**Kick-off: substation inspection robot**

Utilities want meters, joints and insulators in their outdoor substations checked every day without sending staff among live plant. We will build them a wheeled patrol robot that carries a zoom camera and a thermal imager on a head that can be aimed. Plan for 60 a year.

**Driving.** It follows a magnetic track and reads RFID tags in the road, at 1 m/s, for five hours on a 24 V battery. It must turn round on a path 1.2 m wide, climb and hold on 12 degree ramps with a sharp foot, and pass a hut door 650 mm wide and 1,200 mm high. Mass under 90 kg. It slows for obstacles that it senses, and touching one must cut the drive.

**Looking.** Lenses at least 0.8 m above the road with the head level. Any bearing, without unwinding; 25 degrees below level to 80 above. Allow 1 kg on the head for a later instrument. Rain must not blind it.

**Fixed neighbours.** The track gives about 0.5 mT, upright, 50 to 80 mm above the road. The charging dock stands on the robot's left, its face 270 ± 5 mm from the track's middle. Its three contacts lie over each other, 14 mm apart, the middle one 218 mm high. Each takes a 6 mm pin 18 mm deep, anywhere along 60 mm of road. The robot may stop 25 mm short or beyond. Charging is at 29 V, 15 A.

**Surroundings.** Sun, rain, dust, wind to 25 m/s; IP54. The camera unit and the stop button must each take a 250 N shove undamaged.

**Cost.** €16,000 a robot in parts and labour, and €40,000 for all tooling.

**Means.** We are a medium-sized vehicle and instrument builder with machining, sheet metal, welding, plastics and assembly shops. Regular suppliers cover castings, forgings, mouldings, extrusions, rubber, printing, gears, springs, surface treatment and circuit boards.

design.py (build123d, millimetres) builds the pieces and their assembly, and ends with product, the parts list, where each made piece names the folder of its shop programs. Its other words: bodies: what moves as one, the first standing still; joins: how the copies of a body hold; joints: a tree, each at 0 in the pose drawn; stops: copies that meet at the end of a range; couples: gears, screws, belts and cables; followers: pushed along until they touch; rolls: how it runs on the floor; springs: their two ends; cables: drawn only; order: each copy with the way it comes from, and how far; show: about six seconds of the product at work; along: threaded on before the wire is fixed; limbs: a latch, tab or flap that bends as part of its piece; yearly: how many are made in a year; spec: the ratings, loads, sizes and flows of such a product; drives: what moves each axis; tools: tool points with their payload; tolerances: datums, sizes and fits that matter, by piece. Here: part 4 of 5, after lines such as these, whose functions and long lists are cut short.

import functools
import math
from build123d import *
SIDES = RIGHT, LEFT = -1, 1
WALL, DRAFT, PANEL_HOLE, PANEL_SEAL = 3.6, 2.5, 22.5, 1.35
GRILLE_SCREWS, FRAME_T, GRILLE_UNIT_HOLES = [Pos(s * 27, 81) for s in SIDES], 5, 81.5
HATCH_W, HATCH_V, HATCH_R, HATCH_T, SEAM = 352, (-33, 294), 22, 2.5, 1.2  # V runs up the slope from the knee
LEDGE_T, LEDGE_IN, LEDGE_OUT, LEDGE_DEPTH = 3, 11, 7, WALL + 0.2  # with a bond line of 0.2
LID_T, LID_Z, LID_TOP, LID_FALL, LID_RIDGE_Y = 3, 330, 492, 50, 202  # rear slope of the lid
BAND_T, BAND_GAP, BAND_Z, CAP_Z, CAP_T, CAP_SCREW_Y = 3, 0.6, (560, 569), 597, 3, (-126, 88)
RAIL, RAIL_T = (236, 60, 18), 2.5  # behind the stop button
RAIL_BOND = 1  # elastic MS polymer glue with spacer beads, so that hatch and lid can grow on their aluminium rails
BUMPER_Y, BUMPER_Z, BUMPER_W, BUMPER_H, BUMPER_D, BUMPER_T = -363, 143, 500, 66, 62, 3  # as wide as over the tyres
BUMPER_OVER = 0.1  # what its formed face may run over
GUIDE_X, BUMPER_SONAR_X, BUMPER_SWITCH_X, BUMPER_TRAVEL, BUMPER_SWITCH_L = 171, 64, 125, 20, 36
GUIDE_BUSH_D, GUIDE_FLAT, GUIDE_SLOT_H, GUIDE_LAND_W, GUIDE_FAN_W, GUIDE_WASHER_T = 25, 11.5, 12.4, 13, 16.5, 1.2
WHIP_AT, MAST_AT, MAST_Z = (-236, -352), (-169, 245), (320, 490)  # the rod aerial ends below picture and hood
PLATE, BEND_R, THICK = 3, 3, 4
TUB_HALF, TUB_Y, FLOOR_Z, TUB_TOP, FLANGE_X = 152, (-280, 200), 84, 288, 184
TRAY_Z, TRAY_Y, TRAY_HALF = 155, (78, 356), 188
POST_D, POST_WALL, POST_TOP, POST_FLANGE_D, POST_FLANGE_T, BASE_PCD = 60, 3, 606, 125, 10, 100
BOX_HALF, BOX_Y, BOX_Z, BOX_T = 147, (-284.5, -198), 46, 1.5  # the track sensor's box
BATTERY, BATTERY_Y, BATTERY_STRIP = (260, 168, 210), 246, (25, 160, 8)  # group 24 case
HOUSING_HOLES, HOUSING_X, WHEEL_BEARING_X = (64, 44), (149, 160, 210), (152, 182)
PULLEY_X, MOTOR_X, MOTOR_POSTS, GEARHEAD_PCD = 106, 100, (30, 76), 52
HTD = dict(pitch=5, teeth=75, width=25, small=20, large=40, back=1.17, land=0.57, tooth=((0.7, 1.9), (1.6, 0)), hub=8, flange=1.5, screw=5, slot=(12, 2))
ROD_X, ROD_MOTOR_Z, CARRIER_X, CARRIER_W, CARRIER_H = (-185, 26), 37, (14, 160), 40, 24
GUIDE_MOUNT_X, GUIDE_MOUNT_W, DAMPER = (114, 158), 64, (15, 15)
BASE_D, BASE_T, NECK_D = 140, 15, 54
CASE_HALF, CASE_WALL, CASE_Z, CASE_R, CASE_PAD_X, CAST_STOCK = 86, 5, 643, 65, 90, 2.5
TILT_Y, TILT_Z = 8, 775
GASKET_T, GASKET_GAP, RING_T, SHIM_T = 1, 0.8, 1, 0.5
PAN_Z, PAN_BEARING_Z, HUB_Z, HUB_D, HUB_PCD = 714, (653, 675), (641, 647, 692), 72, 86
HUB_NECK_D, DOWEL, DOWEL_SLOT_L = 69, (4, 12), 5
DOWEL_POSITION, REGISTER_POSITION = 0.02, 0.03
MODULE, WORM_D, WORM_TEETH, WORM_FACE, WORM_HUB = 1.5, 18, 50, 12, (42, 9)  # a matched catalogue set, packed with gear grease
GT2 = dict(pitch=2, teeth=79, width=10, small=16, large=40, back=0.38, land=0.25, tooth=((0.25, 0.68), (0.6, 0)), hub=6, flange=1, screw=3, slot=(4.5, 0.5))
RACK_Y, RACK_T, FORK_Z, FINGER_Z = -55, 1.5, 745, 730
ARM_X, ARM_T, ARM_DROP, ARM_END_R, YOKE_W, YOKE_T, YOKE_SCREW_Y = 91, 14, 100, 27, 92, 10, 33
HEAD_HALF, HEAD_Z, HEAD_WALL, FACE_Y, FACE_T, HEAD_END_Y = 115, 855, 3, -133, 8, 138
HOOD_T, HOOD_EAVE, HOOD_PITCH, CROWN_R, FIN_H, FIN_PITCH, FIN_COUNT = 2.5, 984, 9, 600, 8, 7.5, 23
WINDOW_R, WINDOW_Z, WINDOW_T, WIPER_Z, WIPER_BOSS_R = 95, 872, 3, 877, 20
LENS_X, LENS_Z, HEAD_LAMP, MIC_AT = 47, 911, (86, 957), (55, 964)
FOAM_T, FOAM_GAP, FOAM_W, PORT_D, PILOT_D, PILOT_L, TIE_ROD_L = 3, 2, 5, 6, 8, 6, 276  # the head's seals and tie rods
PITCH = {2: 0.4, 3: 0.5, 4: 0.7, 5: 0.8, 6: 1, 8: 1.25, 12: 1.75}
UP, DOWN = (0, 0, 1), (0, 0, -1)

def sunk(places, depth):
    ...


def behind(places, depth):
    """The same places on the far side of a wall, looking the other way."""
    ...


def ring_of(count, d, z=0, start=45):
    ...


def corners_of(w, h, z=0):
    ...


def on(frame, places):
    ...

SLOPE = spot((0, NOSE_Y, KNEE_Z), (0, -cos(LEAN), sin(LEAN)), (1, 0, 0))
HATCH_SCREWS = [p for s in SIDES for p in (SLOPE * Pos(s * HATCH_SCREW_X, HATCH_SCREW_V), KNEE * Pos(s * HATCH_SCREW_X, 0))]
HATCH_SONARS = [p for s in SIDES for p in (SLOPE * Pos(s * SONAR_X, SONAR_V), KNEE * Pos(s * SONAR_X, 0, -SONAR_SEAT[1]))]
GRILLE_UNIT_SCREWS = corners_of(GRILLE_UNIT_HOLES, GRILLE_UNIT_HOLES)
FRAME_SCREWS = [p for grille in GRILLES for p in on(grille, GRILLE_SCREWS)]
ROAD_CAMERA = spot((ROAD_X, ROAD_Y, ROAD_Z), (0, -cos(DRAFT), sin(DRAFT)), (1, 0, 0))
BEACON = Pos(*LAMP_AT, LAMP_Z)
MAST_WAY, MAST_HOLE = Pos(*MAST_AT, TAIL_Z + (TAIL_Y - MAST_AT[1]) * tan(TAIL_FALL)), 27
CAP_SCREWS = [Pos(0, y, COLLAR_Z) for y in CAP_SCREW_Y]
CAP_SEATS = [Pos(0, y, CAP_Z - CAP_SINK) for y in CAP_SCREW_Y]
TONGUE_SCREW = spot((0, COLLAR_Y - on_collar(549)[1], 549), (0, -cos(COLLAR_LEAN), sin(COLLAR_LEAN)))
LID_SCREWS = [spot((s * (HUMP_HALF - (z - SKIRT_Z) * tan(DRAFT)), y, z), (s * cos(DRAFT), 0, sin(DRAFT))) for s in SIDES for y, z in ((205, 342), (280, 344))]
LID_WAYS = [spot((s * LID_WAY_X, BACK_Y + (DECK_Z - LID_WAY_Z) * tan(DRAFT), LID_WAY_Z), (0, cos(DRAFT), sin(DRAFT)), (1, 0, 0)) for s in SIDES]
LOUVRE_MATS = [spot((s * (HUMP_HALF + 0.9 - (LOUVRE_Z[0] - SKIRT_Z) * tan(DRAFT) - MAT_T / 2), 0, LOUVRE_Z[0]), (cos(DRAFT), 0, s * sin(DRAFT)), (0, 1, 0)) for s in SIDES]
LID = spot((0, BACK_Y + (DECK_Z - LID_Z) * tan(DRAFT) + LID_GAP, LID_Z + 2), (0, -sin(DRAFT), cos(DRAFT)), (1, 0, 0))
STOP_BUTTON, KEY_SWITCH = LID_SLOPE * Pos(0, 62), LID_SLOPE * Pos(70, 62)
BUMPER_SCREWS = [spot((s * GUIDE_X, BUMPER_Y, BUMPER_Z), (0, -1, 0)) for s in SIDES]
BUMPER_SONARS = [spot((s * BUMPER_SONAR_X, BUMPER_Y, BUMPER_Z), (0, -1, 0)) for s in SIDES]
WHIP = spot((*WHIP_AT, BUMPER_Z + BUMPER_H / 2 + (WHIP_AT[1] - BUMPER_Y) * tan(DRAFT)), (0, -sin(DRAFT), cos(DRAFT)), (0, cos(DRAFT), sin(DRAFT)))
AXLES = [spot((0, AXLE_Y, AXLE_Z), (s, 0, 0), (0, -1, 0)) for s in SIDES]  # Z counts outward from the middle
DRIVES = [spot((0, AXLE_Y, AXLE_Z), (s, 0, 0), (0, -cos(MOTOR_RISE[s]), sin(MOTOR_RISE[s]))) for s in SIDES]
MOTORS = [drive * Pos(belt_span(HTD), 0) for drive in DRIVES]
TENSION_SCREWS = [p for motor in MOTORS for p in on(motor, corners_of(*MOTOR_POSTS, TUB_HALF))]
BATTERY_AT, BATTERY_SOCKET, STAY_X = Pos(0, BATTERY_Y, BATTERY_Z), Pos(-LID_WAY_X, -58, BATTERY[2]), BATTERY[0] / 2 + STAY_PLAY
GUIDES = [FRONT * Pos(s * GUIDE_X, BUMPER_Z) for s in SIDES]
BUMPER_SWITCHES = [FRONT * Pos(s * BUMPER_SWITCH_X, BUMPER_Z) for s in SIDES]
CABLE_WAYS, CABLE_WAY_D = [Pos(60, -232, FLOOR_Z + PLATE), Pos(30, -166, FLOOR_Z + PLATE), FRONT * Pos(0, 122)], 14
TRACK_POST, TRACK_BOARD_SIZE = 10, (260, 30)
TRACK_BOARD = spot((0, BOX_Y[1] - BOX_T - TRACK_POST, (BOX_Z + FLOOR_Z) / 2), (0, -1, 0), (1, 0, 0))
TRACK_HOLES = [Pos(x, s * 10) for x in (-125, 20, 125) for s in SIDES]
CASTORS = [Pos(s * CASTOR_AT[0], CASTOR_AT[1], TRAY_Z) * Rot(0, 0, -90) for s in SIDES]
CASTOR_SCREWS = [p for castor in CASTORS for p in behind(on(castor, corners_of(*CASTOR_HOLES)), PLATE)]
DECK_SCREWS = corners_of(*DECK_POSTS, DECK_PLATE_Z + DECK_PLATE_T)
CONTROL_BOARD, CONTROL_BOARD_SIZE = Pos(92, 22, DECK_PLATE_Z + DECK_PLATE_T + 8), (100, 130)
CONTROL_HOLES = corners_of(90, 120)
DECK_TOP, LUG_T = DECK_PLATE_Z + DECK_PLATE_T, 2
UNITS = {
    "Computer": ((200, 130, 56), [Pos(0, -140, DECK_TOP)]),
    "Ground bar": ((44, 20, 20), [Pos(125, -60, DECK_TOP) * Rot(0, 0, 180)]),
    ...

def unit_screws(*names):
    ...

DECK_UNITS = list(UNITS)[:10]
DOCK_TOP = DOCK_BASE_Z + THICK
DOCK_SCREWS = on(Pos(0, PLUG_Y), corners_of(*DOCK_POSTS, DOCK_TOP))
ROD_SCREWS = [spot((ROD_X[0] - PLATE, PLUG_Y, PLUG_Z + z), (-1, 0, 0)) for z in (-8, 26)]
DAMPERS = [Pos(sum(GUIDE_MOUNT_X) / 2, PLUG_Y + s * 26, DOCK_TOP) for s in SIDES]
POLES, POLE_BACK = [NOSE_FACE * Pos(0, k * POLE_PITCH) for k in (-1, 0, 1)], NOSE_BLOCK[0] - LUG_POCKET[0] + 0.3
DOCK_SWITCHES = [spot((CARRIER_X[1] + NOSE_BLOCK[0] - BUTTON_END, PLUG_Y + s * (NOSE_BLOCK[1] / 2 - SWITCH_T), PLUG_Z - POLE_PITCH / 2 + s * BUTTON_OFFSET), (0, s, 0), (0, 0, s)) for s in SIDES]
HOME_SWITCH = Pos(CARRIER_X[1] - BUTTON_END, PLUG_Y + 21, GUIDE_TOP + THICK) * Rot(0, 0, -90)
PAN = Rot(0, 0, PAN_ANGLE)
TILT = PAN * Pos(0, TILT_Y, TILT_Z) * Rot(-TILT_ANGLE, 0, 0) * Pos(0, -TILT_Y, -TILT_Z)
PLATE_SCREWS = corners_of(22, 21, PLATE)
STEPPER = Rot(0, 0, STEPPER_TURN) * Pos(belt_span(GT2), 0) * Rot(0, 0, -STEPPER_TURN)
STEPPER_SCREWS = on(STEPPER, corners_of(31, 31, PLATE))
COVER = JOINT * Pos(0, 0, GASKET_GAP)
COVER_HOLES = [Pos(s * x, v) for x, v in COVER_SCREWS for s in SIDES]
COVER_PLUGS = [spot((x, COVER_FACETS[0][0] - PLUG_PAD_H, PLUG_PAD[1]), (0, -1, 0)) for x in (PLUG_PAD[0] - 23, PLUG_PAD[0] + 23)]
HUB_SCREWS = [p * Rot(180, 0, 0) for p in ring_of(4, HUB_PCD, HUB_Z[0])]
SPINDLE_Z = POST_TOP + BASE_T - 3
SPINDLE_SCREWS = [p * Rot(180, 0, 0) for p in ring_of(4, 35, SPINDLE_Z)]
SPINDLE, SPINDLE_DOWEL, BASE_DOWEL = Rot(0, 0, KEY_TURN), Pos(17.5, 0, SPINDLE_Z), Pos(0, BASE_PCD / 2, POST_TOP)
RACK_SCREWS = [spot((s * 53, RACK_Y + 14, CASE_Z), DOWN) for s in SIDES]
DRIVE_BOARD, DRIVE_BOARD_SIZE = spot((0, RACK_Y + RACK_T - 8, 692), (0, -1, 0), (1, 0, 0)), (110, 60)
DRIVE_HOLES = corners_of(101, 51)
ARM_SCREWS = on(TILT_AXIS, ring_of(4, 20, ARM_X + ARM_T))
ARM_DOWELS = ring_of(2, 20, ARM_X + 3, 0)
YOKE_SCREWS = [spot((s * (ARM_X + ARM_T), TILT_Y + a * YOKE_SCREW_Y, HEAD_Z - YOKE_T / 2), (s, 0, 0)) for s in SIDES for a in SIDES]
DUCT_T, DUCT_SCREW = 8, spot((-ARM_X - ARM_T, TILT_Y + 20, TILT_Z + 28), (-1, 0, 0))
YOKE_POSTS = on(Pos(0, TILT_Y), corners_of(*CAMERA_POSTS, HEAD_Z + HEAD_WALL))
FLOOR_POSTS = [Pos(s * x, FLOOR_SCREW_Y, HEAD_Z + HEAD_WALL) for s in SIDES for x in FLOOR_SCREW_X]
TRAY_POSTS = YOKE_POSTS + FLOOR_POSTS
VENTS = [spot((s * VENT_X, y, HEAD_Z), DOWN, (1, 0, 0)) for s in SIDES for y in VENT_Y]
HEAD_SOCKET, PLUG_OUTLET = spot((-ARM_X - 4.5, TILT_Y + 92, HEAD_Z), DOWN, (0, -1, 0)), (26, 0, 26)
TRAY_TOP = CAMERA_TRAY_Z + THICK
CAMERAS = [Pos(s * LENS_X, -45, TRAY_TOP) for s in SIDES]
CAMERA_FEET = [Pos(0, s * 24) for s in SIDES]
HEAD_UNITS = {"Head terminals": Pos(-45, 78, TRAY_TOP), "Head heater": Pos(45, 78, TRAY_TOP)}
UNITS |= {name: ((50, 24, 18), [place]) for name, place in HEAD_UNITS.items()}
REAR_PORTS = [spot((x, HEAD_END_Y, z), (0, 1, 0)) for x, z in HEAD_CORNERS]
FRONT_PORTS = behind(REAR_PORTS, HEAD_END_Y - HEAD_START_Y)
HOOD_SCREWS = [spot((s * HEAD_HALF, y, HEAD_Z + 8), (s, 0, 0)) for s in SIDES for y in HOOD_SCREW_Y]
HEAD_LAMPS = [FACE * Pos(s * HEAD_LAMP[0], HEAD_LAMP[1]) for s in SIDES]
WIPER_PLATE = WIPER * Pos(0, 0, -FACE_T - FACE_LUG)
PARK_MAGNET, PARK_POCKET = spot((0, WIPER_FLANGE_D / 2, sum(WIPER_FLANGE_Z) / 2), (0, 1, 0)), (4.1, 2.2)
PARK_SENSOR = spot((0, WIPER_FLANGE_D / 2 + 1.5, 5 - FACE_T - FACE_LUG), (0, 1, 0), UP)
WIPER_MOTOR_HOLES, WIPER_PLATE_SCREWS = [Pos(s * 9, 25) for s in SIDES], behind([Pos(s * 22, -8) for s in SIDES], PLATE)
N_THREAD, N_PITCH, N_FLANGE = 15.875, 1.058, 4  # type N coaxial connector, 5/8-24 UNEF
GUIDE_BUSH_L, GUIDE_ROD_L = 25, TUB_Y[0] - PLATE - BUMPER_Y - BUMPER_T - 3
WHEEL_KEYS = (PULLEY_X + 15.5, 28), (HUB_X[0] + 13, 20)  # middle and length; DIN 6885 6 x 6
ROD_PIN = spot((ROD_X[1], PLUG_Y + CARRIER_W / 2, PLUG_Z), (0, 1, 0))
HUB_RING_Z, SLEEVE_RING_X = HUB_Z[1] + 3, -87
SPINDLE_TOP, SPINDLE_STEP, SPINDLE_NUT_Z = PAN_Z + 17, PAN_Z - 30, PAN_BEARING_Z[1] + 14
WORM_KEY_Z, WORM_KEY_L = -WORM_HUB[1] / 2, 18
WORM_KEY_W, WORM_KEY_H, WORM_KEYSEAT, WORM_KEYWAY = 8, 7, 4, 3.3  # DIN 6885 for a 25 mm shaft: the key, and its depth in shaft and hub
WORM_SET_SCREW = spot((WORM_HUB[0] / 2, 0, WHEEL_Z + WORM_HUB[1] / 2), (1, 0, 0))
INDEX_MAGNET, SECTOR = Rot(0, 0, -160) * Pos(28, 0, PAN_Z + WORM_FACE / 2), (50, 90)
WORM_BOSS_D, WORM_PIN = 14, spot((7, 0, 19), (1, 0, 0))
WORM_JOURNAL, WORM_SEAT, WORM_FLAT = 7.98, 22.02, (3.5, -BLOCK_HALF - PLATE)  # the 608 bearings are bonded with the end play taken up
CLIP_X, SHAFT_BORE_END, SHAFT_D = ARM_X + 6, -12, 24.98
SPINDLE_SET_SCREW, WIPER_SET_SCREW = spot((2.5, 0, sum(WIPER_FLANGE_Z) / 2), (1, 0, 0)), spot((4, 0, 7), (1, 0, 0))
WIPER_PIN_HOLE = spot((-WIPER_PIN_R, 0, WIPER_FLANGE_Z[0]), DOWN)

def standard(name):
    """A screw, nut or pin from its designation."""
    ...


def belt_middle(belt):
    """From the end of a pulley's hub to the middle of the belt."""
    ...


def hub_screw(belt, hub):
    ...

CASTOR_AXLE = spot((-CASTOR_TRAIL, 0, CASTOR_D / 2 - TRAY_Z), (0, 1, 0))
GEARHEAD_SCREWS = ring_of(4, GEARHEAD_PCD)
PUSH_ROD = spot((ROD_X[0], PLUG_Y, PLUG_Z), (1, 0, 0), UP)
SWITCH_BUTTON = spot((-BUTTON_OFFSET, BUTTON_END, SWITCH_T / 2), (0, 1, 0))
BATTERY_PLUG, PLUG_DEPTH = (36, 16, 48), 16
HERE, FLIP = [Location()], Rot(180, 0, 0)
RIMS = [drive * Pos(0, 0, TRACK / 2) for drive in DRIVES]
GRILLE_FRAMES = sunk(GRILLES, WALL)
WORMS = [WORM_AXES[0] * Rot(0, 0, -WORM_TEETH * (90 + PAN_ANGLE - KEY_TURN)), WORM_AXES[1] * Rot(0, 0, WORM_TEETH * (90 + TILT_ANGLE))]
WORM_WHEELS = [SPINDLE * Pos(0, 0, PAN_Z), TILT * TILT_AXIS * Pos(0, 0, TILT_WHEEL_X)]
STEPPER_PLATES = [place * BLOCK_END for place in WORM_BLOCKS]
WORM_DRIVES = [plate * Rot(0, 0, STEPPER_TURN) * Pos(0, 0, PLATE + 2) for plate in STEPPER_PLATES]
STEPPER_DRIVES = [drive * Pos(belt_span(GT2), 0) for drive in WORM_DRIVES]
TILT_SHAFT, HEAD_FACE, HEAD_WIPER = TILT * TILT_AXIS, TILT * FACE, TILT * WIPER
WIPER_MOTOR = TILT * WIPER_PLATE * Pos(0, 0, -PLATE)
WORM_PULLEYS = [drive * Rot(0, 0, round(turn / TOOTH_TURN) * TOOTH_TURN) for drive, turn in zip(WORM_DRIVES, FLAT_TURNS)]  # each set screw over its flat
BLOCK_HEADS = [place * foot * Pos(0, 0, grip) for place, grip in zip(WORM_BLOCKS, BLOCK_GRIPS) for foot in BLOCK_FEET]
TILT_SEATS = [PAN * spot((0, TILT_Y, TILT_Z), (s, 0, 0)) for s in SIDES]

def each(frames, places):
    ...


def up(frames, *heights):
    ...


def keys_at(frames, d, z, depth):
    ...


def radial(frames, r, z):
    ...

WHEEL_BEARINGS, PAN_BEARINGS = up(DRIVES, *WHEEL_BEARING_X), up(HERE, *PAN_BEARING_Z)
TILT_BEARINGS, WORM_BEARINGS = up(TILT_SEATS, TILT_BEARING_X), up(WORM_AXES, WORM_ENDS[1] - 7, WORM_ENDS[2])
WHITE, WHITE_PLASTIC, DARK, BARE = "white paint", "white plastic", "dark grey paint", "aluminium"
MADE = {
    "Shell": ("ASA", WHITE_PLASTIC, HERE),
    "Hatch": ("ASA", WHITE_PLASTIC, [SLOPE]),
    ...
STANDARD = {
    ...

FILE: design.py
    "Hatch screw": ("ISO7380 M4x16", up(HATCH_SCREWS, PANEL_SEAL)),
    "Lid screw": ("ISO7380 M4x10", up(LID_SCREWS, 1 + LID_T + PANEL_SEAL)),
    "Cap screw": ("ISO4762 M4x40", up(CAP_SEATS, PANEL_SEAL)),
    "Tongue screw": ("TAPPING 2.9x9.5", up([TONGUE_SCREW], BAND_T + BAND_GAP)),
    "Frame screw": ("ISO7380 M4x8", FRAME_SCREWS),
    "Grille unit screw": ("ISO4762 M4x8", each(GRILLE_FRAMES, behind(GRILLE_UNIT_SCREWS, FRAME_T + THICK))),
    "Base bolt": ("ISO4026 M8x35", ring_of(4, BASE_PCD, POST_TOP + BASE_T + 9)),
    "Base nut": ("ISO4032 M8", ring_of(4, BASE_PCD, POST_TOP + BASE_T)),
    "Base dowel": ("ISO2338 4x12", sunk([BASE_DOWEL, SPINDLE * SPINDLE_DOWEL], DOWEL[1] / 2)),
    "Spindle screw": ("ISO4762 M5x25", up(SPINDLE_SCREWS, SPINDLE_Z - POST_TOP + 4)),
    "Pan hub screw": ("ISO4762 M5x14", on(PAN, HUB_SCREWS)),
    "Block screw": ("ISO7380 M4x16", up(BLOCK_HEADS, RING_T)),
    "Stepper plate screw": ("ISO4762 M3x10", each(STEPPER_PLATES, PLATE_SCREWS)),
    "Stepper screw": ("ISO4762 M3x6", each(STEPPER_PLATES, STEPPER_SCREWS)),
    "Worm pulley screw": ("ISO4026 M3x5", radial(WORM_PULLEYS, WORM_FLAT[0] + 5, GT2["hub"] / 2)),
    "Stepper pulley screw": ("ISO4026 M3x4", radial(STEPPER_DRIVES, 6, GT2["hub"] / 2)),
    "Worm wheel screw": ("ISO4026 M5x5", radial(WORM_WHEELS, WORM_HUB[0] / 2 - 0.5, WORM_SET_SCREW.position.Z)),
    "Index magnet": ("MAGNET 6x3", [INDEX_MAGNET]),
    "Rack nut": ("CLINCH M4", behind(on(PAN, RACK_SCREWS), 6 + RACK_T)),
    "Rack screw": ("ISO7380 M4x12", up(on(PAN, RACK_SCREWS), RING_T)),
    "Drive standoff": ("STANDOFF M3x8", sunk(on(PAN * DRIVE_BOARD, DRIVE_HOLES), 8)),
    "Drive board screw": ("ISO4762 M3x6", up(on(PAN * DRIVE_BOARD, DRIVE_HOLES), 1.6)),
    "Cover screw": ("ISO4762 M4x20", up(on(PAN * COVER, COVER_HOLES), 9.5)),
    "Arm screw": ("ISO4762 M5x16", on(TILT, ARM_SCREWS)),
    "Arm dowel": ("ISO2338 4x12", sunk(on(TILT_SHAFT, ARM_DOWELS), DOWEL[1] / 2)),
    "Left yoke screw": ("ISO7380 M5x25", on(TILT, YOKE_SCREWS[2:])),
    "Right yoke screw": ("ISO7380 M5x35", up(on(TILT, YOKE_SCREWS[:2]), DUCT_T)),
    "Arm cover screw": ("ISO7380 M4x16", up([TILT * DUCT_SCREW], DUCT_T)),
    "Head screw": ("ISO7380 M4x20", behind(on(TILT, YOKE_POSTS), HEAD_WALL + YOKE_T)),
    "Head floor screw": ("ISO4762 M4x10", behind(on(TILT, FLOOR_POSTS), HEAD_WALL)),
    "Tray screw": ("ISO10642 M4x10", up(on(TILT, TRAY_POSTS), TRAY_TOP - HEAD_Z - HEAD_WALL)),
    "Camera screw": ("ISO4762 M4x10", behind(each(on(TILT, CAMERAS), CAMERA_FEET), THICK)),
    "Head unit screw": ("ISO4762 M4x6", on(TILT, unit_screws(*HEAD_UNITS))),
    "Tie rod": (f"ROD M4x{TIE_ROD_L}", up(on(TILT, FRONT_PORTS), 4)),
    "Back nut": ("ISO4032 M4", up(on(TILT, REAR_PORTS), FOAM_GAP + THICK)),
    "Hood screw": ("ISO7380 M4x8", up(on(TILT, HOOD_SCREWS), HOOD_T)),
    "Wiper motor screw": ("ISO10642 M3x8", on(TILT * WIPER_PLATE, WIPER_MOTOR_HOLES)),
    "Wiper plate screw": ("ISO4762 M3x10", on(TILT * WIPER_PLATE, WIPER_PLATE_SCREWS)),
    "Wiper spindle screw": ("ISO4026 M3x8", up([HEAD_WIPER * SPINDLE_SET_SCREW], 8)),
    "Wiper stop pin": ("ISO2338 3x8", sunk([HEAD_WIPER * WIPER_PIN_HOLE], 5)),
    "Park magnet": ("MAGNET 4x2", sunk([HEAD_WIPER * PARK_MAGNET], PARK_POCKET[1])),
    "Wiper arm screw": ("ISO4026 M4x5", up([HEAD_WIPER * WIPER_SET_SCREW], 5)),
    "Hub O-ring": ("ORING 69x1.5", up([PAN], HUB_RING_Z)),
    "Sleeve O-ring": ("ORING 22x1.5", up([TILT_SHAFT], SLEEVE_RING_X)),
    "Wiper O-ring": ("ORING 9x1.5", up([HEAD_WIPER], -4)),
}
# What stands in rain or spray is stainless steel A2
IN_THE_WEATHER = [
    "Shell washer", "Shell screw", "Housing screw", "Tension washer", "Tension screw", "Hub screw", "Rim screw", "Ring screw", "Castor bolt", "Box screw", "Track wall screw", "Tub unit screw",
    "Mast screw", "Bumper screw", "Hatch screw", "Lid screw", "Cap screw", "Frame screw", "Base bolt", "Base nut", "Pan hub screw", "Block screw", "Rack screw", "Cover screw",
    "Arm screw", "Left yoke screw", "Right yoke screw", "Arm cover screw", "Head screw", "Head floor screw", "Hood screw", "Wiper arm screw",
]


def threads(places, d, depth, pitch=None, male=False):
    return [{"male": male, "d": d, "pitch": pitch or PITCH[d], "from": xyz(p), "to": xyz(p * Pos(0, 0, -depth))} for p in places]


def xyz(place):
    return [round(v, 3) for v in place.position]


def sold(name, material, finish, grams, tapped=(), **more):
    return {"bought": name, "material": material, "finish": finish, "grams": grams, **({"threads": tapped} if tapped else {}), **more}


GEARMOTOR = "servo gearmotor 24 V 150 W 3000 rpm, planetary 16:1, 60 mm, with 0.4 N m spring brake, hand release and 1000-line encoder"
STEPPER_MOTOR = "closed-loop stepper motor NEMA 17 x 48, 24 V 1.5 A 0.55 N m, with encoder"
CASTOR = "plate castor 125 x 37 with thread guards, sealed races, 200 kg"
ACTUATOR = "electric linear actuator 24 V 1 A, 200 N, 15 mm/s, stroke 100, self-locking, with end switches"
WIPER_GEARMOTOR = "worm gear motor 24 V 0.25 A, 30 rpm, 0.5 N m, with encoder"
SLIP_RING = "capsule slip ring 12.5 mm, 18 ways, 2 A, gold contacts for video"
PLUNGER_SWITCH = "sealed plunger limit switch M12, 1 NC, 24 V 3 A, opens at 1 mm, 20 mm overtravel"
SEALING_RING = "metal sealing washer DIN 7603 A 4 x 8 x 1"
PIN_SWITCH = "subminiature microswitch 20 x 10 x 6.4 with pin plunger, 1 A 250 V, sealed"
BEACON_LAMP, HEAD_LIGHT = "sealed LED dome lamp 24 V 1 W, green, 22 mm mount, IP65", "sealed LED spot lamp 12 V 3 W, 30 mm"
PLASTIC, BLACK, RUBBER, ZINC = "ABS", "black plastic", "black rubber", "zinc steel"
PANEL_THREAD = threads(HERE, 22, 16, 1, True)

# Bought parts: entry, places
BOUGHT = {
    "Wheel bearing inner": ({"bought": "BEARING 6204"}, WHEEL_BEARINGS),
    "Wheel bearing outer": ({"bought": "BEARING 6204"}, WHEEL_BEARINGS),
    "Pan bearing inner": (sold("ball bearing 6007-2RS, 35 x 62 x 14", "steel", "steel", 50), PAN_BEARINGS),
    "Pan bearing outer": (sold("ball bearing 6007-2RS, 35 x 62 x 14", "steel", "steel", 105), PAN_BEARINGS),
    "Tilt bearing inner": ({"bought": "BEARING 6005"}, TILT_BEARINGS),
    "Tilt bearing outer": ({"bought": "BEARING 6005"}, TILT_BEARINGS),
    "Worm bearing inner": ({"bought": "BEARING 608"}, WORM_BEARINGS),
    "Worm bearing outer": ({"bought": "BEARING 608"}, WORM_BEARINGS),
    "Wheel seal": (sold("NBR lip seal 25/47/7", "rubber", RUBBER, 14), up(AXLES, HOUSING_X[2] - 8)),
    "Pan seal": (sold("NBR lip seal 45/62/8", "rubber", RUBBER, 19), behind(up([PAN], HUB_Z[0] + 9), 0)),
    "Tilt seal": (sold("NBR lip seal 30/47/7", "rubber", RUBBER, 12), up(TILT_SEATS, CASE_PAD_X - 7)),
    "Housing circlip": (sold("bore circlip DIN 472 47 x 1.75", "spring steel", "blackened steel", 7, flexible=True), up(AXLES, WHEEL_BEARING_X[1] + 14)),
    "Pan circlip": (sold("bore circlip DIN 472 62 x 2", "spring steel", "blackened steel", 11, flexible=True), up([PAN], PAN_BEARING_Z[0] - 2)),
    "Wheel circlip": (sold("shaft circlip DIN 471 20 x 1.2", "spring steel", "blackened steel", 1.3, flexible=True), up(DRIVES, WHEEL_BEARING_X[0] - 1.2)),
    "Bush circlip": (sold("shaft circlip DIN 471 25 x 1.2", "spring steel", "blackened steel", 1.9, flexible=True), up(GUIDES, -PLATE - 1.2)),
    "Rod circlip": (sold("shaft circlip DIN 471 12 x 1", "spring steel", "blackened steel", 0.5, flexible=True), up(GUIDES, -GUIDE_BUSH_L - GUIDE_WASHER_T - 1)),
    "Rod washer": (sold("support washer DIN 988 S 12 x 18 x 1.2, stainless", "stainless steel", "stainless steel", 1.3), up(GUIDES, -GUIDE_BUSH_L - GUIDE_WASHER_T)),
    "Tilt circlip": (sold("shaft circlip DIN 471 25 x 1.2", "spring steel", "blackened steel", 1.9, flexible=True), up([TILT_SHAFT], -CLIP_X - 1.2)),
    "Pulley key": (sold("parallel key DIN 6885 A 6 x 6 x 28", "steel", "steel", 7.5), keys_at(DRIVES, 20, WHEEL_KEYS[0][0], 3.5)),
    "Hub key": (sold("parallel key DIN 6885 A 6 x 6 x 20", "steel", "steel", 5.3), keys_at(DRIVES, 20, WHEEL_KEYS[1][0], 3.5)),
    "Motor key": (sold("parallel key DIN 6885 A 5 x 5 x 25", "steel", "steel", 4.7), keys_at(MOTORS, 14, MOTOR_X + 19, 3)),
    "Worm wheel key": (sold("parallel key DIN 6885 A 8 x 7 x 18", "steel", "steel", 7.2), keys_at(WORM_WHEELS, 25, WORM_KEY_Z, WORM_KEYSEAT)),
    "Gearmotor": (sold(GEARMOTOR, "steel", "black paint", 2700, threads(GEARHEAD_SCREWS, 5, 10)), up(MOTORS, MOTOR_X)),
    "Gearmotor shaft": (sold(GEARMOTOR, "steel", "steel", 70), up(MOTORS, MOTOR_X)),
    "Motor post": (sold("hexagon standoff M6 x 45, female-female, 10 across flats, steel", "steel", ZINC, 22, threads(up(HERE, 45), 6, 45)), sunk(TENSION_SCREWS, TUB_HALF - MOTOR_X - THICK)),
    "Wheel pulley": (sold("timing pulley HTD 5M, 40 teeth, 25 mm belt, bore 20, keyway", "aluminium", BARE, 240, threads([hub_screw(HTD, 42)], 5, 8.2)), up(DRIVES, PULLEY_X)),
    "Motor pulley": (sold("timing pulley HTD 5M, 20 teeth, 25 mm belt, bore 14, keyway", "steel", "blackened steel", 150, threads([hub_screw(HTD, 28)], 5, 4.7)), up(MOTORS, PULLEY_X)),
    "Wheel belt": (sold("timing belt round-tooth 5 mm, 25 wide, endless, 375 long, 75 teeth", "rubber", RUBBER, 32, flexible=True), up(DRIVES, PULLEY_X + belt_middle(HTD))),
    "Tyre": (sold("solid foamed polyurethane tyre 250 x 62, block tread", "rubber", RUBBER, 1250), RIMS),
    "Castor plate": (sold(CASTOR, ZINC, ZINC, 304), CASTORS),
    "Castor fork": (sold(CASTOR, ZINC, "#1f4fa8 paint", 430), CASTORS),
    "Castor wheel": (sold(CASTOR, "rubber", RUBBER, 358), each(CASTORS, [CASTOR_AXLE])),
    "Castor nut": (sold("self-clinching nut M8 for a 10.5 hole, steel", ZINC, ZINC, 4, threads(up(HERE, 5.5), 8, 6.4)), behind(CASTOR_SCREWS, THICK + PLATE)),
    "Battery": (sold("LiFePO4 battery 24 V 60 Ah, group 24, with protection board, thermistor, 50 A fuse and sunk keyed socket", PLASTIC, BLACK, 12500), [BATTERY_AT]),
    "Battery plug": (sold("keyed two-pole battery plug 50 A with sprung contacts", "PC", "red plastic", 45), sunk([BATTERY_AT * BATTERY_SOCKET], PLUG_DEPTH)),
    "Battery pad": (sold("self-adhesive EPDM foam pad 240 x 40 x 5", "foam", RUBBER, 7), up([BATTERY_AT], BATTERY[2])),
    "Battery strip": (sold("self-adhesive EPDM strip 25 x 160 x 8", "rubber", RUBBER, 37), [Pos(s * 116, BATTERY_Y, TRAY_Z + THICK) for s in SIDES]),
    "Computer": (sold("fanless industrial PC 12 V 25 W", "aluminium", "dark grey paint", 1600), UNITS["Computer"][1]),
    "Ground bar": (sold("covered terminal bar, 8 ways, 60 A", PLASTIC, BLACK, 50), UNITS["Ground bar"][1]),
    "Charge diode": (sold("ideal-diode module 30 V 30 A", "aluminium", BARE, 40), UNITS["Charge diode"][1]),
    "Converter": (sold("isolated DC-DC converter 24 V to 12 V, 120 W", "aluminium", BARE, 260), UNITS["Converter"][1]),
    "Contactor": (sold("DC contactor 24 V coil, 50 A, with holding contact and mirror contact", PLASTIC, BLACK, 220), UNITS["Contactor"][1]),
    "Main fuse": (sold("fuse block with slow fuses of 40, 20 and 10 A", PLASTIC, BLACK, 60), UNITS["Main fuse"][1]),
    "Video server": (sold("video server with three composite inputs, one audio input and Ethernet switch, 12 V 6 W", "aluminium", "grey paint", 240), UNITS["Video server"][1]),
    "Wireless bridge": (sold("wireless bridge 5.8 GHz, 12 V 8 W", "aluminium", BARE, 260), UNITS["Wireless bridge"][1]),
    "Remote receiver": (sold("remote-control receiver 433 MHz, 12 V", PLASTIC, BLACK, 30), UNITS["Remote receiver"][1]),
    "Amplifier": (sold("bridged class-D audio amplifier 12 V 1 A, line input, 8 W into 8 ohm", "aluminium", "black paint", 35), UNITS["Amplifier"][1]),
    "Wheel driver": (sold("servo driver 24 V, 10 A, 25 A peak, with brake output and forward-inhibit input", "aluminium", "black paint", 280), UNITS["Wheel driver"][1]),
    "Tag reader": (sold("RFID reader with antenna 12 V 2 W, RS232, IP67", PLASTIC, "grey plastic", 240), UNITS["Tag reader"][1]),
    "Deck post": (sold("hexagon standoff M6 x 30, female-female, 10 across flats, steel", "steel", ZINC, 15, threads(up(HERE, 30), 6, 30)), sunk(DECK_SCREWS, DECK_TOP - TUB_TOP - THICK)),
    "Track post": (sold("brass spacer pillar M3 x 10, tapped through", "brass", "brass", 1.6, threads(up(HERE, TRACK_POST), 3, TRACK_POST)), sunk(on(TRACK_BOARD, TRACK_HOLES), TRACK_POST)),
    "Board spacer": (sold("spacer sleeve 3.2 x 6 x 8, nylon", "PA6", WHITE_PLASTIC, 0.3), sunk(on(CONTROL_BOARD, CONTROL_HOLES), 8)),
    "Dock post": (sold("brass spacer pillar M6 x 20, tapped through", "brass", "brass", 11, threads(up(HERE, 20), 6, 20)), sunk(DOCK_SCREWS, DOCK_TOP - TRAY_Z - THICK)),
    "Push rod case": (sold(ACTUATOR, "aluminium", BARE, 620, threads(on(PUSH_ROD.inverse(), sunk(ROD_SCREWS, PLATE)), 5, 10)), [PUSH_ROD]),
    "Push rod": (sold(ACTUATOR, "stainless steel", "stainless steel", 130), [PUSH_ROD]),
    "Rod pin": (sold("grooved pin ISO 8740 6 x 40, stainless", "stainless steel", "stainless steel", 9), sunk([ROD_PIN], CARRIER_W)),
    "Damper": (sold("rubber buffer 15 x 15, two M4 tapped holes", "rubber", RUBBER, 6, threads(up(HERE, DAMPER[1]) + [FLIP], 4, 5)), DAMPERS),
    "Pole washer": (sold("conical spring washer DIN 6796, 4.3 x 9 x 1, pressed flat", "spring steel", "nickel", 0.4), behind(POLES, POLE_BACK)),
    "Dock switch": (sold("subminiature microswitch 20 x 10 x 6.4, 5 A 250 V, sealed", "pbt", BLACK, 1.6), DOCK_SWITCHES),
    "Home switch": (sold(PIN_SWITCH, "pbt", BLACK, 1.6), [HOME_SWITCH]),
    "Home switch button": (sold(PIN_SWITCH, "pbt", "red plastic", 0.1), [HOME_SWITCH * SWITCH_BUTTON]),
    "Bumper switch": (sold(PLUNGER_SWITCH, "brass", "nickel", 36, threads(HERE, 12, BUMPER_SWITCH_L, 1, True)), BUMPER_SWITCHES),
    "Switch plunger": (sold(PLUNGER_SWITCH, "stainless steel", "stainless steel", 9), BUMPER_SWITCHES),
    "Switch nut": (sold("slotted round panel nut M12x1, 16 wide, 3 thick, brass", "brass", "nickel", 2, threads(up(HERE, 3), 12, 3, 1)), behind(BUMPER_SWITCHES, PLATE)),
    "Hatch sonar": (sold("sealed ultrasonic sensor M22, 12 V 20 mA, polled over RS485", PLASTIC, "grey plastic", 18, PANEL_THREAD), up(HATCH_SONARS, PANEL_SEAL)),
    "Bumper sonar": (sold("sealed ultrasonic sensor M22, 12 V 20 mA, polled over RS485", PLASTIC, "grey plastic", 18, PANEL_THREAD), up(BUMPER_SONARS, BUMPER_OVER)),
    "Beacon": (sold(BEACON_LAMP, PLASTIC, BLACK, 30, PANEL_THREAD), up([BEACON], PANEL_SEAL)),
    "Beacon dome": (sold(BEACON_LAMP, "PC", "#3fe08a plastic", 10), up([BEACON], PANEL_SEAL)),
    "Stop button": (sold("emergency stop button 22 mm, 40 mm head, twist release, 2 NC, 24 V 6 A", PLASTIC, "red plastic", 70, PANEL_THREAD), up([STOP_BUTTON], PANEL_SEAL)),
    "Key switch": (sold("panel key switch 22 mm, off, on and sprung start, 24 V 10 A", "zinc", "chrome", 80, PANEL_THREAD), up([KEY_SWITCH], PANEL_SEAL)),
    "Panel nut": (sold("slotted round panel nut M22x1, 27 wide, 3.5 thick", "PA6", BLACK, 1, threads(up(HERE, 3.5), 22, 3.5, 1)),
                  [*[behind([p], HATCH_T + 0.05 * (k % 2))[0] for k, p in enumerate(HATCH_SONARS)], *behind(BUMPER_SONARS, BUMPER_T), *behind([STOP_BUTTON, KEY_SWITCH], LID_T + RAIL_BOND + RAIL_T), *behind([BEACON], WALL)]),
    "Panel gasket": (sold("flat EPDM gasket 22 x 26 x 1.5", "rubber", RUBBER, 0.2), [*HATCH_SONARS, STOP_BUTTON, KEY_SWITCH, BEACON]),
    "Sealing washer": (sold("self-retaining EPDM washer 4 x 8 x 1.5", "rubber", RUBBER, 0.1), HATCH_SCREWS + up(LID_SCREWS, 1 + LID_T) + CAP_SEATS),
    "Whip aerial": (sold("whip aerial 433 MHz, M5 stud", "rubber", RUBBER, 25, threads(HERE, 5, 12, male=True)), [WHIP]),
    "Rod aerial": (sold("short glass-fibre rod aerial 5.8 GHz with type N plug", "glass fibre", "#7f9a98 paint", 90, threads([FLIP], N_THREAD, 11, N_PITCH)), [Pos(*MAST_AT, MAST_Z[0] + N_FLANGE)]),
    "Aerial socket": (sold("type N bulkhead socket, M16 x 1 mount, IP67, with seal and 3 mm coaxial lead to an SMA plug", "brass", "nickel", 38, threads(HERE, 16, 10, 1, True) + threads(up(HERE, N_FLANGE + 10), N_THREAD, 10, N_PITCH, True)), [Pos(*MAST_AT, MAST_Z[0])]),
    "Road camera": (sold("bullet camera 30 mm, 12 V 2 W", "aluminium", "black paint", 70), [ROAD_CAMERA]),
    "Road window": (sold("tinted glass disc 50 x 3", "glass", "#39423f glass", 15), up([ROAD_CAMERA], 21)),
    "Flush pull": (sold("flush pull 104 x 58", "ASA", WHITE_PLASTIC, 25), up([SLOPE], 0.1)),
    "Hatch seal": (sold("EPDM foam tape 6 x 2", "foam", RUBBER, 4), [SLOPE]),
    "Lid seal": (sold("EPDM foam tape 8 x 6", "foam", RUBBER, 3), [LID]),
    "Louvre mat": (sold("water-repellent filter mat 4 mm, cut to shape", "felt", BLACK, 2), LOUVRE_MATS),
    "Box seal": (sold("EPDM foam strip 8 x 38, cut to length", "foam", RUBBER, 4), [Pos(s * (BOX_HALF - 10), 0) for s in SIDES]),
    "Bumper sleeve": (sold("compression limiter for M6 in an 8 hole, for a 3 mm wall, steel", ZINC, ZINC, 0.4), sunk(BUMPER_SCREWS, BUMPER_T)),
    "Chassis grommet": (sold("grommet for a 14 mm hole in a 3 mm wall", "rubber", RUBBER, 1), CABLE_WAYS),
    "Wall grommet": (sold("grommet for a 50 mm hole in a 3.6 mm wall", "rubber", RUBBER, 5), LID_WAYS),
    "Mast grommet": (sold("sleeve grommet for a 24 mm tube in a 27 mm hole", "rubber", RUBBER, 3), [MAST_WAY]),
    "Shaft cable seal": (sold("slit gland insert 14 mm for two 3.5 mm cables", "rubber", RUBBER, 1), up([TILT_SHAFT], -80)),
    "Head socket": (sold("M12 panel socket, 17 poles, keyed, 1.5 A, IP67, with seal and leads, M12 x 1 mount", "brass", "nickel", 14, threads(HERE, 12, 10, 1, True) + threads(up(HERE, 11), 12, 9, 1)), [TILT * HEAD_SOCKET]),
    "Head plug": (sold("M12 angled plug, 17 poles, keyed, 1.5 A, IP67, with coupling screw and twin cable entry", "TPU", BLACK, 16, threads(up(HERE, 11), 12, 8, 1, True)), [TILT * HEAD_SOCKET]),
    "Block ring": (sold(SEALING_RING, "aluminium", BARE, 0.1), BLOCK_HEADS),
    "Rack ring": (sold(SEALING_RING, "aluminium", BARE, 0.1), on(PAN, RACK_SCREWS)),
    "Rivet nut": (sold("blind rivet nut M4, flat head, steel", ZINC, ZINC, 1.4, threads(sunk(HERE, 5.5), 4, 4.5)), sunk(HATCH_SCREWS, LEDGE_DEPTH) + CAP_SCREWS),
    "Lid nut": (sold("flanged bonding nut M4, barrel 6 x 4.6, flange 12 x 1, stainless", "stainless steel", "stainless steel", 1.4, threads(up(HERE, 1), 4, WALL + 2)), LID_SCREWS),
    "Loudspeaker": (sold("loudspeaker 102 mm, 8 ohm 10 W, waterproof", "steel", "black paint", 330), behind(GRILLE_FRAMES[:1], FRAME_T)),
    "Air filter": (sold("filter fan 102 mm, 24 V 4 W, with mat and finger guard, IP54, blowing inward", PLASTIC, BLACK, 160), behind(GRILLE_FRAMES[1:], FRAME_T)),
    "Spindle nut": (sold("lock nut KMK7, M35 x 1.5, with locking insert", "steel", "steel", 70, threads(up(HERE, 9), 35, 9, 1.5)), up(HERE, SPINDLE_NUT_Z)),
    "Worm wheel": (sold("throated worm wheel, module 1.5, 50 teeth, CuSn12, bore 25, keyway", "phosphor bronze", "bronze", 480, threads([WORM_SET_SCREW], 5, 5.2)), WORM_WHEELS),
    "Worm": (sold("worm, module 1.5, one start, right hand, case-hardened and ground, bore 8", "steel", "steel", 55), WORMS),
    "Worm pin": (sold("grooved pin ISO 8740 3 x 14, stainless", "stainless steel", "stainless steel", 0.8), each(WORMS, sunk([WORM_PIN], WORM_BOSS_D))),
    "Sector magnet": (sold("self-adhesive magnetic strip 5 x 1.5, one pole on its face, cut to length", "rubber", RUBBER, 0.4), WORM_WHEELS[1:]),
    "Slip ring": (sold(SLIP_RING, PLASTIC, BLACK, 14), up(HERE, SPINDLE_TOP)),
    "Slip ring rotor": (sold(SLIP_RING, PLASTIC, BLACK, 4), up([PAN], SPINDLE_TOP)),
    "Stepper": (sold(STEPPER_MOTOR, "steel", "black paint", 420, threads(corners_of(31, 31), 3, 4.5)), each(STEPPER_PLATES, [STEPPER])),
    "Stepper shaft": (sold(STEPPER_MOTOR, "steel", "steel", 7), sunk(STEPPER_DRIVES, PLATE + 2)),
    "Worm pulley": (sold("timing pulley GT2, 40 teeth, 10 mm belt, bore 8", "aluminium", BARE, 19, threads([hub_screw(GT2, 18)], 3, 5)), WORM_PULLEYS),
    "Stepper pulley": (sold("timing pulley GT2, 16 teeth, 10 mm belt, bore 5", "aluminium", BARE, 4, threads([hub_screw(GT2, 13)], 3, 4)), STEPPER_DRIVES),
    "Worm belt": (sold("timing belt round-tooth 2 mm, 10 wide, endless, 158 long, 79 teeth", "rubber", RUBBER, 2, flexible=True), up(WORM_DRIVES, belt_middle(GT2))),
    "Index sensor": (sold("potted Hall switch 5 V", PLASTIC, BLACK, 2), on(PAN, [Pos(-26, -10, FINGER_Z - 5), Pos(46, TILT_Y, FORK_Z + RACK_T)])),

    "Cover plug": (sold("screw plug M12x1.5 with captive NBR seal, stainless, hexagon socket 6", "stainless steel", "stainless steel", 11, threads(HERE, 12, 8, 1.5, True)), on(PAN, COVER_PLUGS)),
    "Tray post": (sold("brass spacer pillar M4 x 20, tapped through", "brass", "brass", 5, threads(up(HERE, 20), 4, 20)), on(TILT, TRAY_POSTS)),
    "Back sleeve": (sold("spacer sleeve 4.3 x 8 x 6, aluminium", "aluminium", BARE, 0.6), sunk(on(TILT, REAR_PORTS), PILOT_L - FOAM_GAP)),
    "Vent membrane": (sold("self-adhesive vent membrane on polyester fleece 17 x 32, IP67", "fabric", WHITE_PLASTIC, 0.3), behind(on(TILT, VENTS[1::3]), HEAD_WALL)),
    "Thermal imager": (sold("uncooled thermal imager 324 x 256 with 25 mm lens, composite video, 12 V 4 W", "aluminium", "black paint", 420, threads(behind(CAMERA_FEET, 0), 4, 8)), [TILT * CAMERAS[0]]),
    "Zoom camera": (sold("block camera with 30 x zoom, composite video, 12 V 5 W", "aluminium", "black paint", 340, threads(behind(CAMERA_FEET, 0), 4, 8)), [TILT * CAMERAS[1]]),
    "Head terminals": (sold("terminal and relay block 12 V, RS485, with a 24 V reversing output, counter and switch inputs and three screened through pairs", PLASTIC, "grey plastic", 35), [TILT * HEAD_UNITS["Head terminals"]]),
    "Head heater": (sold("PTC heater 12 V 10 W with thermostat and thermal fuse", "aluminium", BARE, 40), [TILT * HEAD_UNITS["Head heater"]]),
    "Window": (sold("toughened tinted glass 3 mm, cut to shape", "glass", "#15181a glass", 80), up([HEAD_FACE], -WINDOW_T)),
    "Germanium window": (sold("coated germanium window 50 x 2", "glass", "#2b2f33 glass", 21), [HEAD_FACE * Pos(-LENS_X, LENS_Z, 1 - WINDOW_T)]),
    "Head lamp": (sold(HEAD_LIGHT, "aluminium", "black paint", 30), on(TILT, HEAD_LAMPS)),
    "Lamp lens": (sold(HEAD_LIGHT, "glass", "#8c8440 glass", 3), on(TILT, HEAD_LAMPS)),
    "Microphone": (sold("weatherproof microphone 10 mm, line level, 12 V", PLASTIC, WHITE_PLASTIC, 5), [HEAD_FACE * Pos(*MIC_AT)]),
    "Wiper motor": (sold(WIPER_GEARMOTOR, "zinc", ZINC, 150, threads(WIPER_MOTOR_HOLES, 3, 6)), [WIPER_MOTOR]),
    "Wiper motor shaft": (sold(WIPER_GEARMOTOR, "steel", "steel", 6), [WIPER_MOTOR]),
    "Park sensor": (sold("potted Hall switch 5 to 24 V", PLASTIC, BLACK, 2), [HEAD_WIPER * PARK_SENSOR]),
    "Wiper cap": (sold("self-adhesive domed cover cap 17 x 3", "ASA", "light grey plastic", 0.5), up([HEAD_WIPER], 12)),
    "Wiper bush": (sold("flanged bush 12 x 14 x 15, polymer", "acetal (POM)", "grey plastic", 1), [HEAD_WIPER]),
    "Wiper blade": (sold("silicone wiper profile, cut to length", "silicone", "grey rubber", 1), [HEAD_WIPER]),
}
AT = {name: entry[-1] for name, entry in (MADE | STANDARD | BOUGHT).items()}


def placed(name, piece=None):
    return [place * (piece or standard(STANDARD[name][0])) for place in AT[name]]


def copies(*names, half=None):
    """The names of all copies of these pieces, or of their first (0) or second (1) half."""
    found = []
    for name in names:
        count = len(AT[name])
        found += [f"{name}-{k + 1}" for k in range(count) if half is None or 2 * k // count == half]
    return found


def place_of(copy):
    name, number = copy.rsplit("-", 1)
    return AT[name][int(number) - 1]


def way_of(place, way=UP):
    return [round(v, 5) for v in (place * Pos(way)).position - place.position]


def put(what, way=UP, travel=60, half=None):
    """Steps for a piece's copies, or for some copies; each comes from the given way in its own frame."""
    steps = {}
    for copy in copies(what, half=half) if isinstance(what, str) else what:
        steps.setdefault(tuple(way_of(place_of(copy), way)), []).append(copy)
    return [{"put": names, "from": list(key), "travel": travel} for key, names in steps.items()]


def fit(*names, half=None):
    """Screws, nuts and the like, which go in along their own axis."""
    return [step for name in names for step in put(name, UP, 45, half)]


def unit(names, way=UP, travel=60):
    """The parts of one bought unit go in together."""
    return [{"put": names, "from": way_of(place_of(names[0]), way), "travel": travel}]


def bearing(kind, number, way, travel=60):
    return unit([f"{kind} bearing {ring}-{number}" for ring in ("inner", "outer")], way, travel)


def group(name, steps, frame, *moves):
    """Built aside, then brought in; the moves lead from its place outward, in the frame."""
    return [{"group": name, "steps": steps}, {"put": ["@" + name], "path": [way_of(frame, move) for move in moves]}]


def swung(name, half, frame, *moves):
    return [{"put": copies(name, half=half), "path": [way_of(frame, move) for move in moves]}]


def wound(name, half):
    """An endless belt is looped over its pulleys, with the motor slackened in its slots"""
    return [{"put": copies(name, half=half), "in_place": "wound"}]


WORLD, TO_FRONT, TO_REAR, TO_LEFT, TO_RIGHT = Location(), (0, -1, 0), (0, 1, 0), (1, 0, 0), (-1, 0, 0)
HANDS, AXES = ("right", "left"), ("pan", "tilt")


def axle_steps(k):
    """The shaft is pressed in against a tube under the inner rings."""
    axle = [
        *put("Wheel housing", half=k), *bearing("Wheel", 2 * k + 1, UP), *fit("Wheel spacer", "Wheel sleeve", half=k), *bearing("Wheel", 2 * k + 2, UP),
        *fit("Housing circlip", "Wheel seal", half=k), *put("Wheel shaft", UP, 110, k), *put("Wheel circlip", DOWN, 50, k), *fit("Pulley key", "Hub key", half=k),
    ]
    return [*group(f"{HANDS[k]} axle", axle, AXLES[k], (0, 0, 60)), *fit("Housing screw", half=k), *put("Wheel pulley", DOWN, 45, k), *fit("Wheel pulley screw", half=k)]


def motor_steps(k):
    """The belt hangs on the wheel's pulley; the motor enters it endwise, close to the axle, and is drawn back in its slots."""
    motor = [
        *unit(copies("Gearmotor", "Gearmotor shaft", half=k)),
        *fit("Motor plate", "Gearhead screw", "Motor key", "Motor pulley", "Motor pulley screw", "Motor post", "Motor post screw", half=k),
    ]
    moves = way_of(MOTORS[k], (-HTD["slot"][0], 0, 0)), way_of(MOTORS[k], (0, 0, -30)), (0, 0, 200)
    return [*wound("Wheel belt", k), *group(f"{HANDS[k]} motor", motor, WORLD, *moves), *fit("Tension washer", "Tension screw", half=k)]


def wheel_steps(k):
    wheel = [*put("Rim", half=k), *put("Tyre", DOWN, 70, k), *put("Rim ring", DOWN, 30, k), *fit("Ring screw", half=k)]
    return [*fit("Wheel hub", "Hub cap", "Hub screw", half=k), *group(f"{HANDS[k]} wheel", wheel, AXLES[k], (0, 0, 80)), *fit("Rim screw", half=k)]


def worm_drive_steps(k, *moves):
    worm = [*put("Worm shaft", half=k), *put("Worm", half=k), *fit("Worm pin", half=k)]
    drive = [
        *put("Worm block", half=k), *bearing("Worm", 2 * k + 2, DOWN, 75), *group(f"{AXES[k]} worm", worm, WORMS[k], (0, 0, -75)), *bearing("Worm", 2 * k + 1, DOWN, 40),
        *fit("Stepper plate", "Stepper plate screw", half=k), *unit(copies("Stepper", "Stepper shaft", half=k), DOWN, 40),
        *fit("Stepper screw", "Worm pulley", half=k), *put("Worm pulley screw", UP, 15, k), *fit("Stepper pulley", "Stepper pulley screw", half=k), *wound("Worm belt", k),
        *put("Worm shim", half=k),
    ]
    return [*group(f"{AXES[k]} drive", drive, PAN, *moves), *fit("Block ring", "Block screw", half=k)]


PANEL_NUTS, PANEL_GASKETS, RIVET_NUTS, SEALING_WASHERS = copies("Panel nut"), copies("Panel gasket"), copies("Rivet nut"), copies("Sealing washer")
TRACK_STEPS = [
    *put("Sensor box"), *group("track board", [*put("Track board"), *put("Track post", DOWN), *fit("Track board screw")], WORLD, (0, -5, 0), (0, 0, 70)),
    *fit("Track wall screw", "Box seal"),
]
CHASSIS_STEPS = [
    {"put": ["Tub-1"]}, *put("Front plate", TO_FRONT), *put("Rear plate", TO_REAR), *put("Tail tray"), *put("Gusset", DOWN), *fit("Tub nut", "Battery stay", "Arch liner"),
    *fit("Floor nut", "Front nut", "Ear nut", "Castor nut", "Chassis grommet", "Battery strip"), *put("Guide bush"), *put("Bush circlip", DOWN, 30),
    *[step for k in (0, 1) for step in unit(copies("Bumper switch", "Switch plunger", half=k), UP, 45)], *put("Switch nut", UP, 36),
    *put("Wheel driver"), *put("Tag reader"), *fit("Tub unit screw"),
    *axle_steps(0), *axle_steps(1), *motor_steps(1), *motor_steps(0),
    *[step for k in (0, 1) for step in unit(copies("Castor plate", "Castor fork", "Castor wheel", half=k), DOWN)], *fit("Castor bolt"),
    *group("track sensor", TRACK_STEPS, WORLD, (0, 0, -40)), *fit("Box screw"),
    *put("Mast foot"), *fit("Mast screw", "Aerial socket"),
]
DOCK_STEPS = [
    *put("Dock base"), *fit("Damper", "Damper screw", "Lower guide", "Rod mount", "Rod foot screw"), *unit(["Push rod case-1", "Push rod-1"], UP, 30), *fit("Push rod screw"),
    *group("plug", [*put("Plug block"), *fit("Pole", "Pole washer", "Pole screw"), *put("Carrier", TO_RIGHT), *fit("Plug screw", "Dock switch", "Dock switch screw")], WORLD, (0, 0, 50)),
    *fit("Rod pin", "Upper guide", "Guide screw"), *unit(["Home switch-1", "Home switch button-1"]), *fit("Home switch screw"),
]
BATTERY_STEPS = [*put("Battery", UP, 260), *group("strap", [*put("Battery strap"), *fit("Strap nut"), *put("Battery pad", DOWN)], WORLD, (0, 0, 60)), *fit("Strap screw", "Battery plug")]
DECK_STEPS = [*put("Deck plate"), *fit(*DECK_UNITS, "Deck unit screw", "Board spacer", "Control board", "Control board screw")]
LID_STEPS = [
    *put("Rear lid"), *put("Louvre mat", UP, 20, 0), *put("Louvre mat", DOWN, 20, 1), *put("Button rail", DOWN, 40),
    *put(PANEL_GASKETS[4:6]), *fit("Stop button", "Key switch"), *put(PANEL_NUTS[6:8]),
]
BUMPER_STEPS = [
    *put("Bumper"), *put("Bumper sonar"), *put(PANEL_NUTS[4:6]), *fit("Whip aerial", "Whip nut"), *put("Bumper beam", TO_REAR, 70),
    *put("Guide rod", DOWN), *fit("Bumper sleeve", "Bumper screw"), *put("Bumper spring", DOWN, 80),
]
SHELL_STEPS = [
    *put("Shell"), *swung("Hatch ledge", None, WORLD, (0, 40, 0), (0, 0, -400)), *put(RIVET_NUTS), *put("Lid nut", DOWN, 15),
    *fit("Hatch seal", "Plug flap", "Flap plate", "Wall grommet"), *put("Lid seal", TO_REAR),
    *group("road camera", [*put("Road bezel"), *put("Road camera", DOWN), *put("Road window")], ROAD_CAMERA, (0, 0, 50)), *put(PANEL_GASKETS[6:]), *unit(["Beacon-1", "Beacon dome-1"]), *put(PANEL_NUTS[8:]),
    *put("Grille frame", DOWN), *fit("Frame screw", "Loudspeaker", "Air filter", "Grille unit screw"),
]
WIPER_DRIVE_STEPS = [
    *unit(["Wiper motor-1", "Wiper motor shaft-1"]), *fit("Wiper plate", "Wiper motor screw"),
    *group("wiper spindle", [*put("Wiper spindle"), *fit("Wiper stop pin", "Park magnet")], HEAD_FACE, (0, 0, 30)), *fit("Wiper spindle screw", "Wiper O-ring"), *put("Park sensor", TO_LEFT, 30),
]
FACE_STEPS = [
    *put("Face plate"), *put("Wiper bush"),
    *group("wiper drive", WIPER_DRIVE_STEPS, HEAD_FACE, (0, 0, -45)),
    *fit("Wiper plate screw", "Window mask", "Window", "Lens ring", "Germanium window", "Microphone"),
    *[step for k in (0, 1) for step in unit(copies("Head lamp", "Lamp lens", half=k))],
    *group("wiper", [*put("Wiper arm"), *put("Wiper blade", DOWN)], HEAD_FACE, (0, 0, 30)), *fit("Wiper arm screw", "Wiper cap"), *put("Head gasket", DOWN, 70, 0), *put("Tie rod", DOWN),
]
CAMERA_STEPS = [*put("Camera tray"), *put("Tray post", DOWN), *fit("Tray screw", "Thermal imager", "Zoom camera", "Camera screw", *HEAD_UNITS, "Head unit screw")]
HEAD_STEPS = [
    *put("Head case"), *fit("Head socket"), *swung("Vent membrane", None, TILT, (0, 0, 3), (0, -60, 0)), *group("face", FACE_STEPS, HEAD_FACE, (0, 0, 290)),
    *group("cameras", CAMERA_STEPS, TILT, (0, 280, 0)), *put("Yoke", DOWN), *fit("Head screw", "Head floor screw"),
    *fit("Back sleeve"), *put("Head gasket", DOWN, 30, 1), *put("Head back", DOWN), *fit("Back nut"), *put("Hood", UP, 160), *fit("Hood screw"),
]
HUB_STEPS = [  # the spindle is pressed in against a tube on the inner rings
    *put("Pan hub"), *bearing("Pan", 2, DOWN), *put("Pan spacer", DOWN), *put("Thrust ring", DOWN), *bearing("Pan", 1, DOWN), *put("Pan circlip", DOWN), *fit("Pan seal", "Hub O-ring"),
    *put("Spindle", DOWN, 110), *fit("Spindle nut"), *put("Worm wheel key", half=0), *unit(["Slip ring-1", "Slip ring rotor-1"]),
]
SHAFT_STEPS = [*put("Tilt shaft"), *bearing("Tilt", 2, DOWN, 190), *put("Worm wheel key", half=1)]
RACK_STEPS = [*put("Board rack"), *fit("Rack nut"), *put("Drive standoff", DOWN, 12), *put("Index sensor", DOWN, 10, 0), *put("Index sensor", UP, 10, 1), *fit("Drive board", "Drive board screw")]
PAN_TILT_STEPS = [
    *put("Pan case"), *worm_drive_steps(1, (-30, 0, 0), (0, -130, 0)), *worm_drive_steps(0, (0, -170, 0)),
    *group("tilt wheel", [*put("Worm wheel", half=1), *put("Sector magnet", TO_REAR)], PAN, (0, 0, 10), (0, -130, 0)),
    *group("tilt shaft", SHAFT_STEPS, PAN, (200, 0, 0)), *put("Worm wheel screw", UP, 12, 1), *bearing("Tilt", 1, UP, 40), *put("Sleeve O-ring", DOWN), *put("Seal sleeve", DOWN), *put("Shaft cable seal", DOWN), *fit("Tilt seal"),
    *fit("Arm dowel"), *put("Left arm", TO_LEFT), *fit("Arm screw"), *put("Right arm", TO_RIGHT), *put("Tilt circlip", DOWN),
    *group("pan wheel", [*put("Worm wheel", half=0), *put("Index magnet")], PAN, (0, -130, 0)),
    *group("pan hub", HUB_STEPS, PAN, (0, 0, -120)), *fit("Pan hub screw"), *put("Worm wheel screw", UP, 12, 0),
    *group("rack", RACK_STEPS, PAN, (0, -100, 0)), *fit("Rack ring", "Rack screw", "Cover gasket", "Pan cover", "Cover screw", "Cover plug"),
    *put("Base dowel", DOWN, 20, 1), *put("Pan base", DOWN), *fit("Spindle screw"),
]
ORDER = [
    *CHASSIS_STEPS, *fit("Dock post", "Dock post screw"), *group("charging unit", DOCK_STEPS, WORLD, (0, 0, 100)), *put("Dock screw", UP, 11),
    *group("pedestal", [*put("Bridge"), *fit("Post", "Long rib", "Short rib", "Post flange", "Bridge ear nut", "Deck post", "Deck post screw")], WORLD, (0, 0, 60)), *fit("Bridge screw"),
    *group("deck", DECK_STEPS, WORLD, (0, -260, 0)), *fit("Deck washer", "Deck screw"),
    *group("bumper", BUMPER_STEPS, WORLD, (0, -90, 0)), *put("Rod washer", DOWN, 10), *put("Rod circlip", DOWN, 10),
    *group("shell", SHELL_STEPS, WORLD, (0, 0, 480)), *fit("Shell washer", "Shell screw"), *wheel_steps(0), *wheel_steps(1),
    *put("Mast grommet"), *put("Collar band", UP, 90), *fit("Tongue screw", "Collar seal", "Front cap", "Rear cap"), *put(SEALING_WASHERS[8:]), *fit("Cap screw"),
    *BATTERY_STEPS, *group("rear lid", LID_STEPS, LID, (0, 2, 0), (0, 0, 120)), *put(SEALING_WASHERS[4:8]), *fit("Lid screw", "Rod aerial"),
    *group("hatch", [*put("Hatch"), *put(copies("Top rail", "Side rail"), DOWN), *put(PANEL_GASKETS[:4]), *fit("Flush pull", "Hatch sonar"), *put(PANEL_NUTS[:4])], SLOPE, (0, 0, 60)), *put(SEALING_WASHERS[:4]), *fit("Hatch screw"),
    *fit("Base bolt"), *fit("Base dowel", half=0), *group("pan-tilt unit", PAN_TILT_STEPS, WORLD, (0, 0, 60)),
    *[{"put": [nut], "path": [[0, 0, 10], way_of(place_of(nut), (80, 0, 0))]} for nut in copies("Base nut")],
    *group("head", HEAD_STEPS, TILT, (0, 0, 40)), *fit("Left yoke screw"), *put("Head plug", UP, 15), *put("Arm cover", TO_RIGHT), *fit("Right yoke screw", "Arm cover screw"),
]


def within(steps):
    return [copy for step in steps for copy in (within(step["steps"]) if "group" in step else step["put"]) if copy[0] != "@"]


def without(names, *gone):
    return [name for name in names if not any(name in other for other in gone)]


WHEEL_PARTS = ("Wheel shaft", "Wheel sleeve", "Wheel bearing inner", "Wheel circlip", "Pulley key", "Hub key", "Wheel pulley", "Wheel pulley screw")
WIPER_PARTS = copies("Wiper motor shaft", "Wiper spindle", "Wiper spindle screw", "Wiper stop pin", "Park magnet", "Wiper O-ring", "Wiper arm", "Wiper arm screw", "Wiper cap", "Wiper blade")
TILTING = copies("Tilt shaft", "Tilt bearing inner", "Seal sleeve", "Sleeve O-ring", "Shaft cable seal", "Tilt circlip", "Left arm", "Right arm", "Arm screw", "Arm dowel", "Arm cover", "Arm cover screw", "Left yoke screw", "Right yoke screw", "Head plug")
WHEEL_SET = ("Worm wheel", "Worm wheel key", "Worm wheel screw")
BODIES = {"chassis": ["Tub-1"]}
for k in (0, 1):
    BODIES[f"{HANDS[k]} wheel"] = copies(*WHEEL_PARTS, half=k) + within(wheel_steps(k))
    BODIES[f"{HANDS[k]} motor"] = copies("Gearmotor shaft", "Motor key", "Motor pulley", "Motor pulley screw", half=k)
    BODIES[f"{HANDS[k]} castor"] = copies("Castor fork", half=k)
    BODIES[f"{HANDS[k]} castor wheel"] = copies("Castor wheel", half=k)
    BODIES[f"{HANDS[k]} plunger"] = copies("Switch plunger", half=k)
    BODIES[f"{AXES[k]} worm"] = copies("Worm", "Worm shaft", "Worm pin", "Worm bearing inner", "Worm pulley", "Worm pulley screw", half=k)
    BODIES[f"{AXES[k]} motor"] = copies("Stepper shaft", "Stepper pulley", "Stepper pulley screw", half=k)
BODIES["bumper"] = without(within(BUMPER_STEPS), copies("Bumper spring")) + copies("Rod washer", "Rod circlip")
BODIES["plug"] = copies("Push rod", "Rod pin", "Carrier", "Plug block", "Plug screw", "Pole", "Pole washer", "Pole screw", "Dock switch", "Dock switch screw")
BODIES["home button"] = copies("Home switch button")
BODIES["wiper"] = WIPER_PARTS
BODIES["head"] = without(within(HEAD_STEPS), WIPER_PARTS) + TILTING + copies(*WHEEL_SET, half=1) + copies("Sector magnet")
STILL = copies("Pan base", "Base dowel", "Spindle", "Spindle screw", "Spindle nut", "Pan bearing inner", "Thrust ring", "Slip ring", "Index magnet") + copies(*WHEEL_SET, half=0)
BODIES["pan"] = without(within(PAN_TILT_STEPS), STILL, *BODIES.values())


def joint(name, on, place, way=UP, moves=None, type="hinge", **more):
    return {"name": name, "type": type, "on": on, "moves": moves or name, "at": xyz(place), "axis": way_of(place, way), **more}


def dowelled_to(seat, register, dowels):
    """A dowel beside a register keeps its place closely: the reaming jig sits on that register. Dowels look out of the piece."""
    features = [{"at": xyz(register), "position": REGISTER_POSITION}, *[{"at": xyz(p), "position": DOWEL_POSITION} for p in sunk(dowels, DOWEL[1] / 4)]]
    return {"general": "ISO 2768-mK", "datums": [xyz(seat), xyz(register)], "features": features}


def joined(how, names, *hosts):
    """Joins each copy to its host, or all of them to one."""
    names = copies(names) if isinstance(names, str) else names
    return [[copy, hosts[k * len(hosts) // len(names)], how] for k, copy in enumerate(names)]


JOINS = [
    *joined("weld", copies("Front plate", "Rear plate", "Tail tray", "Arch liner"), "Tub-1"), *joined("weld", copies("Tail tray", "Gusset"), "Rear plate-1"), *joined("weld", copies("Gusset", "Battery stay"), "Tail tray-1"),
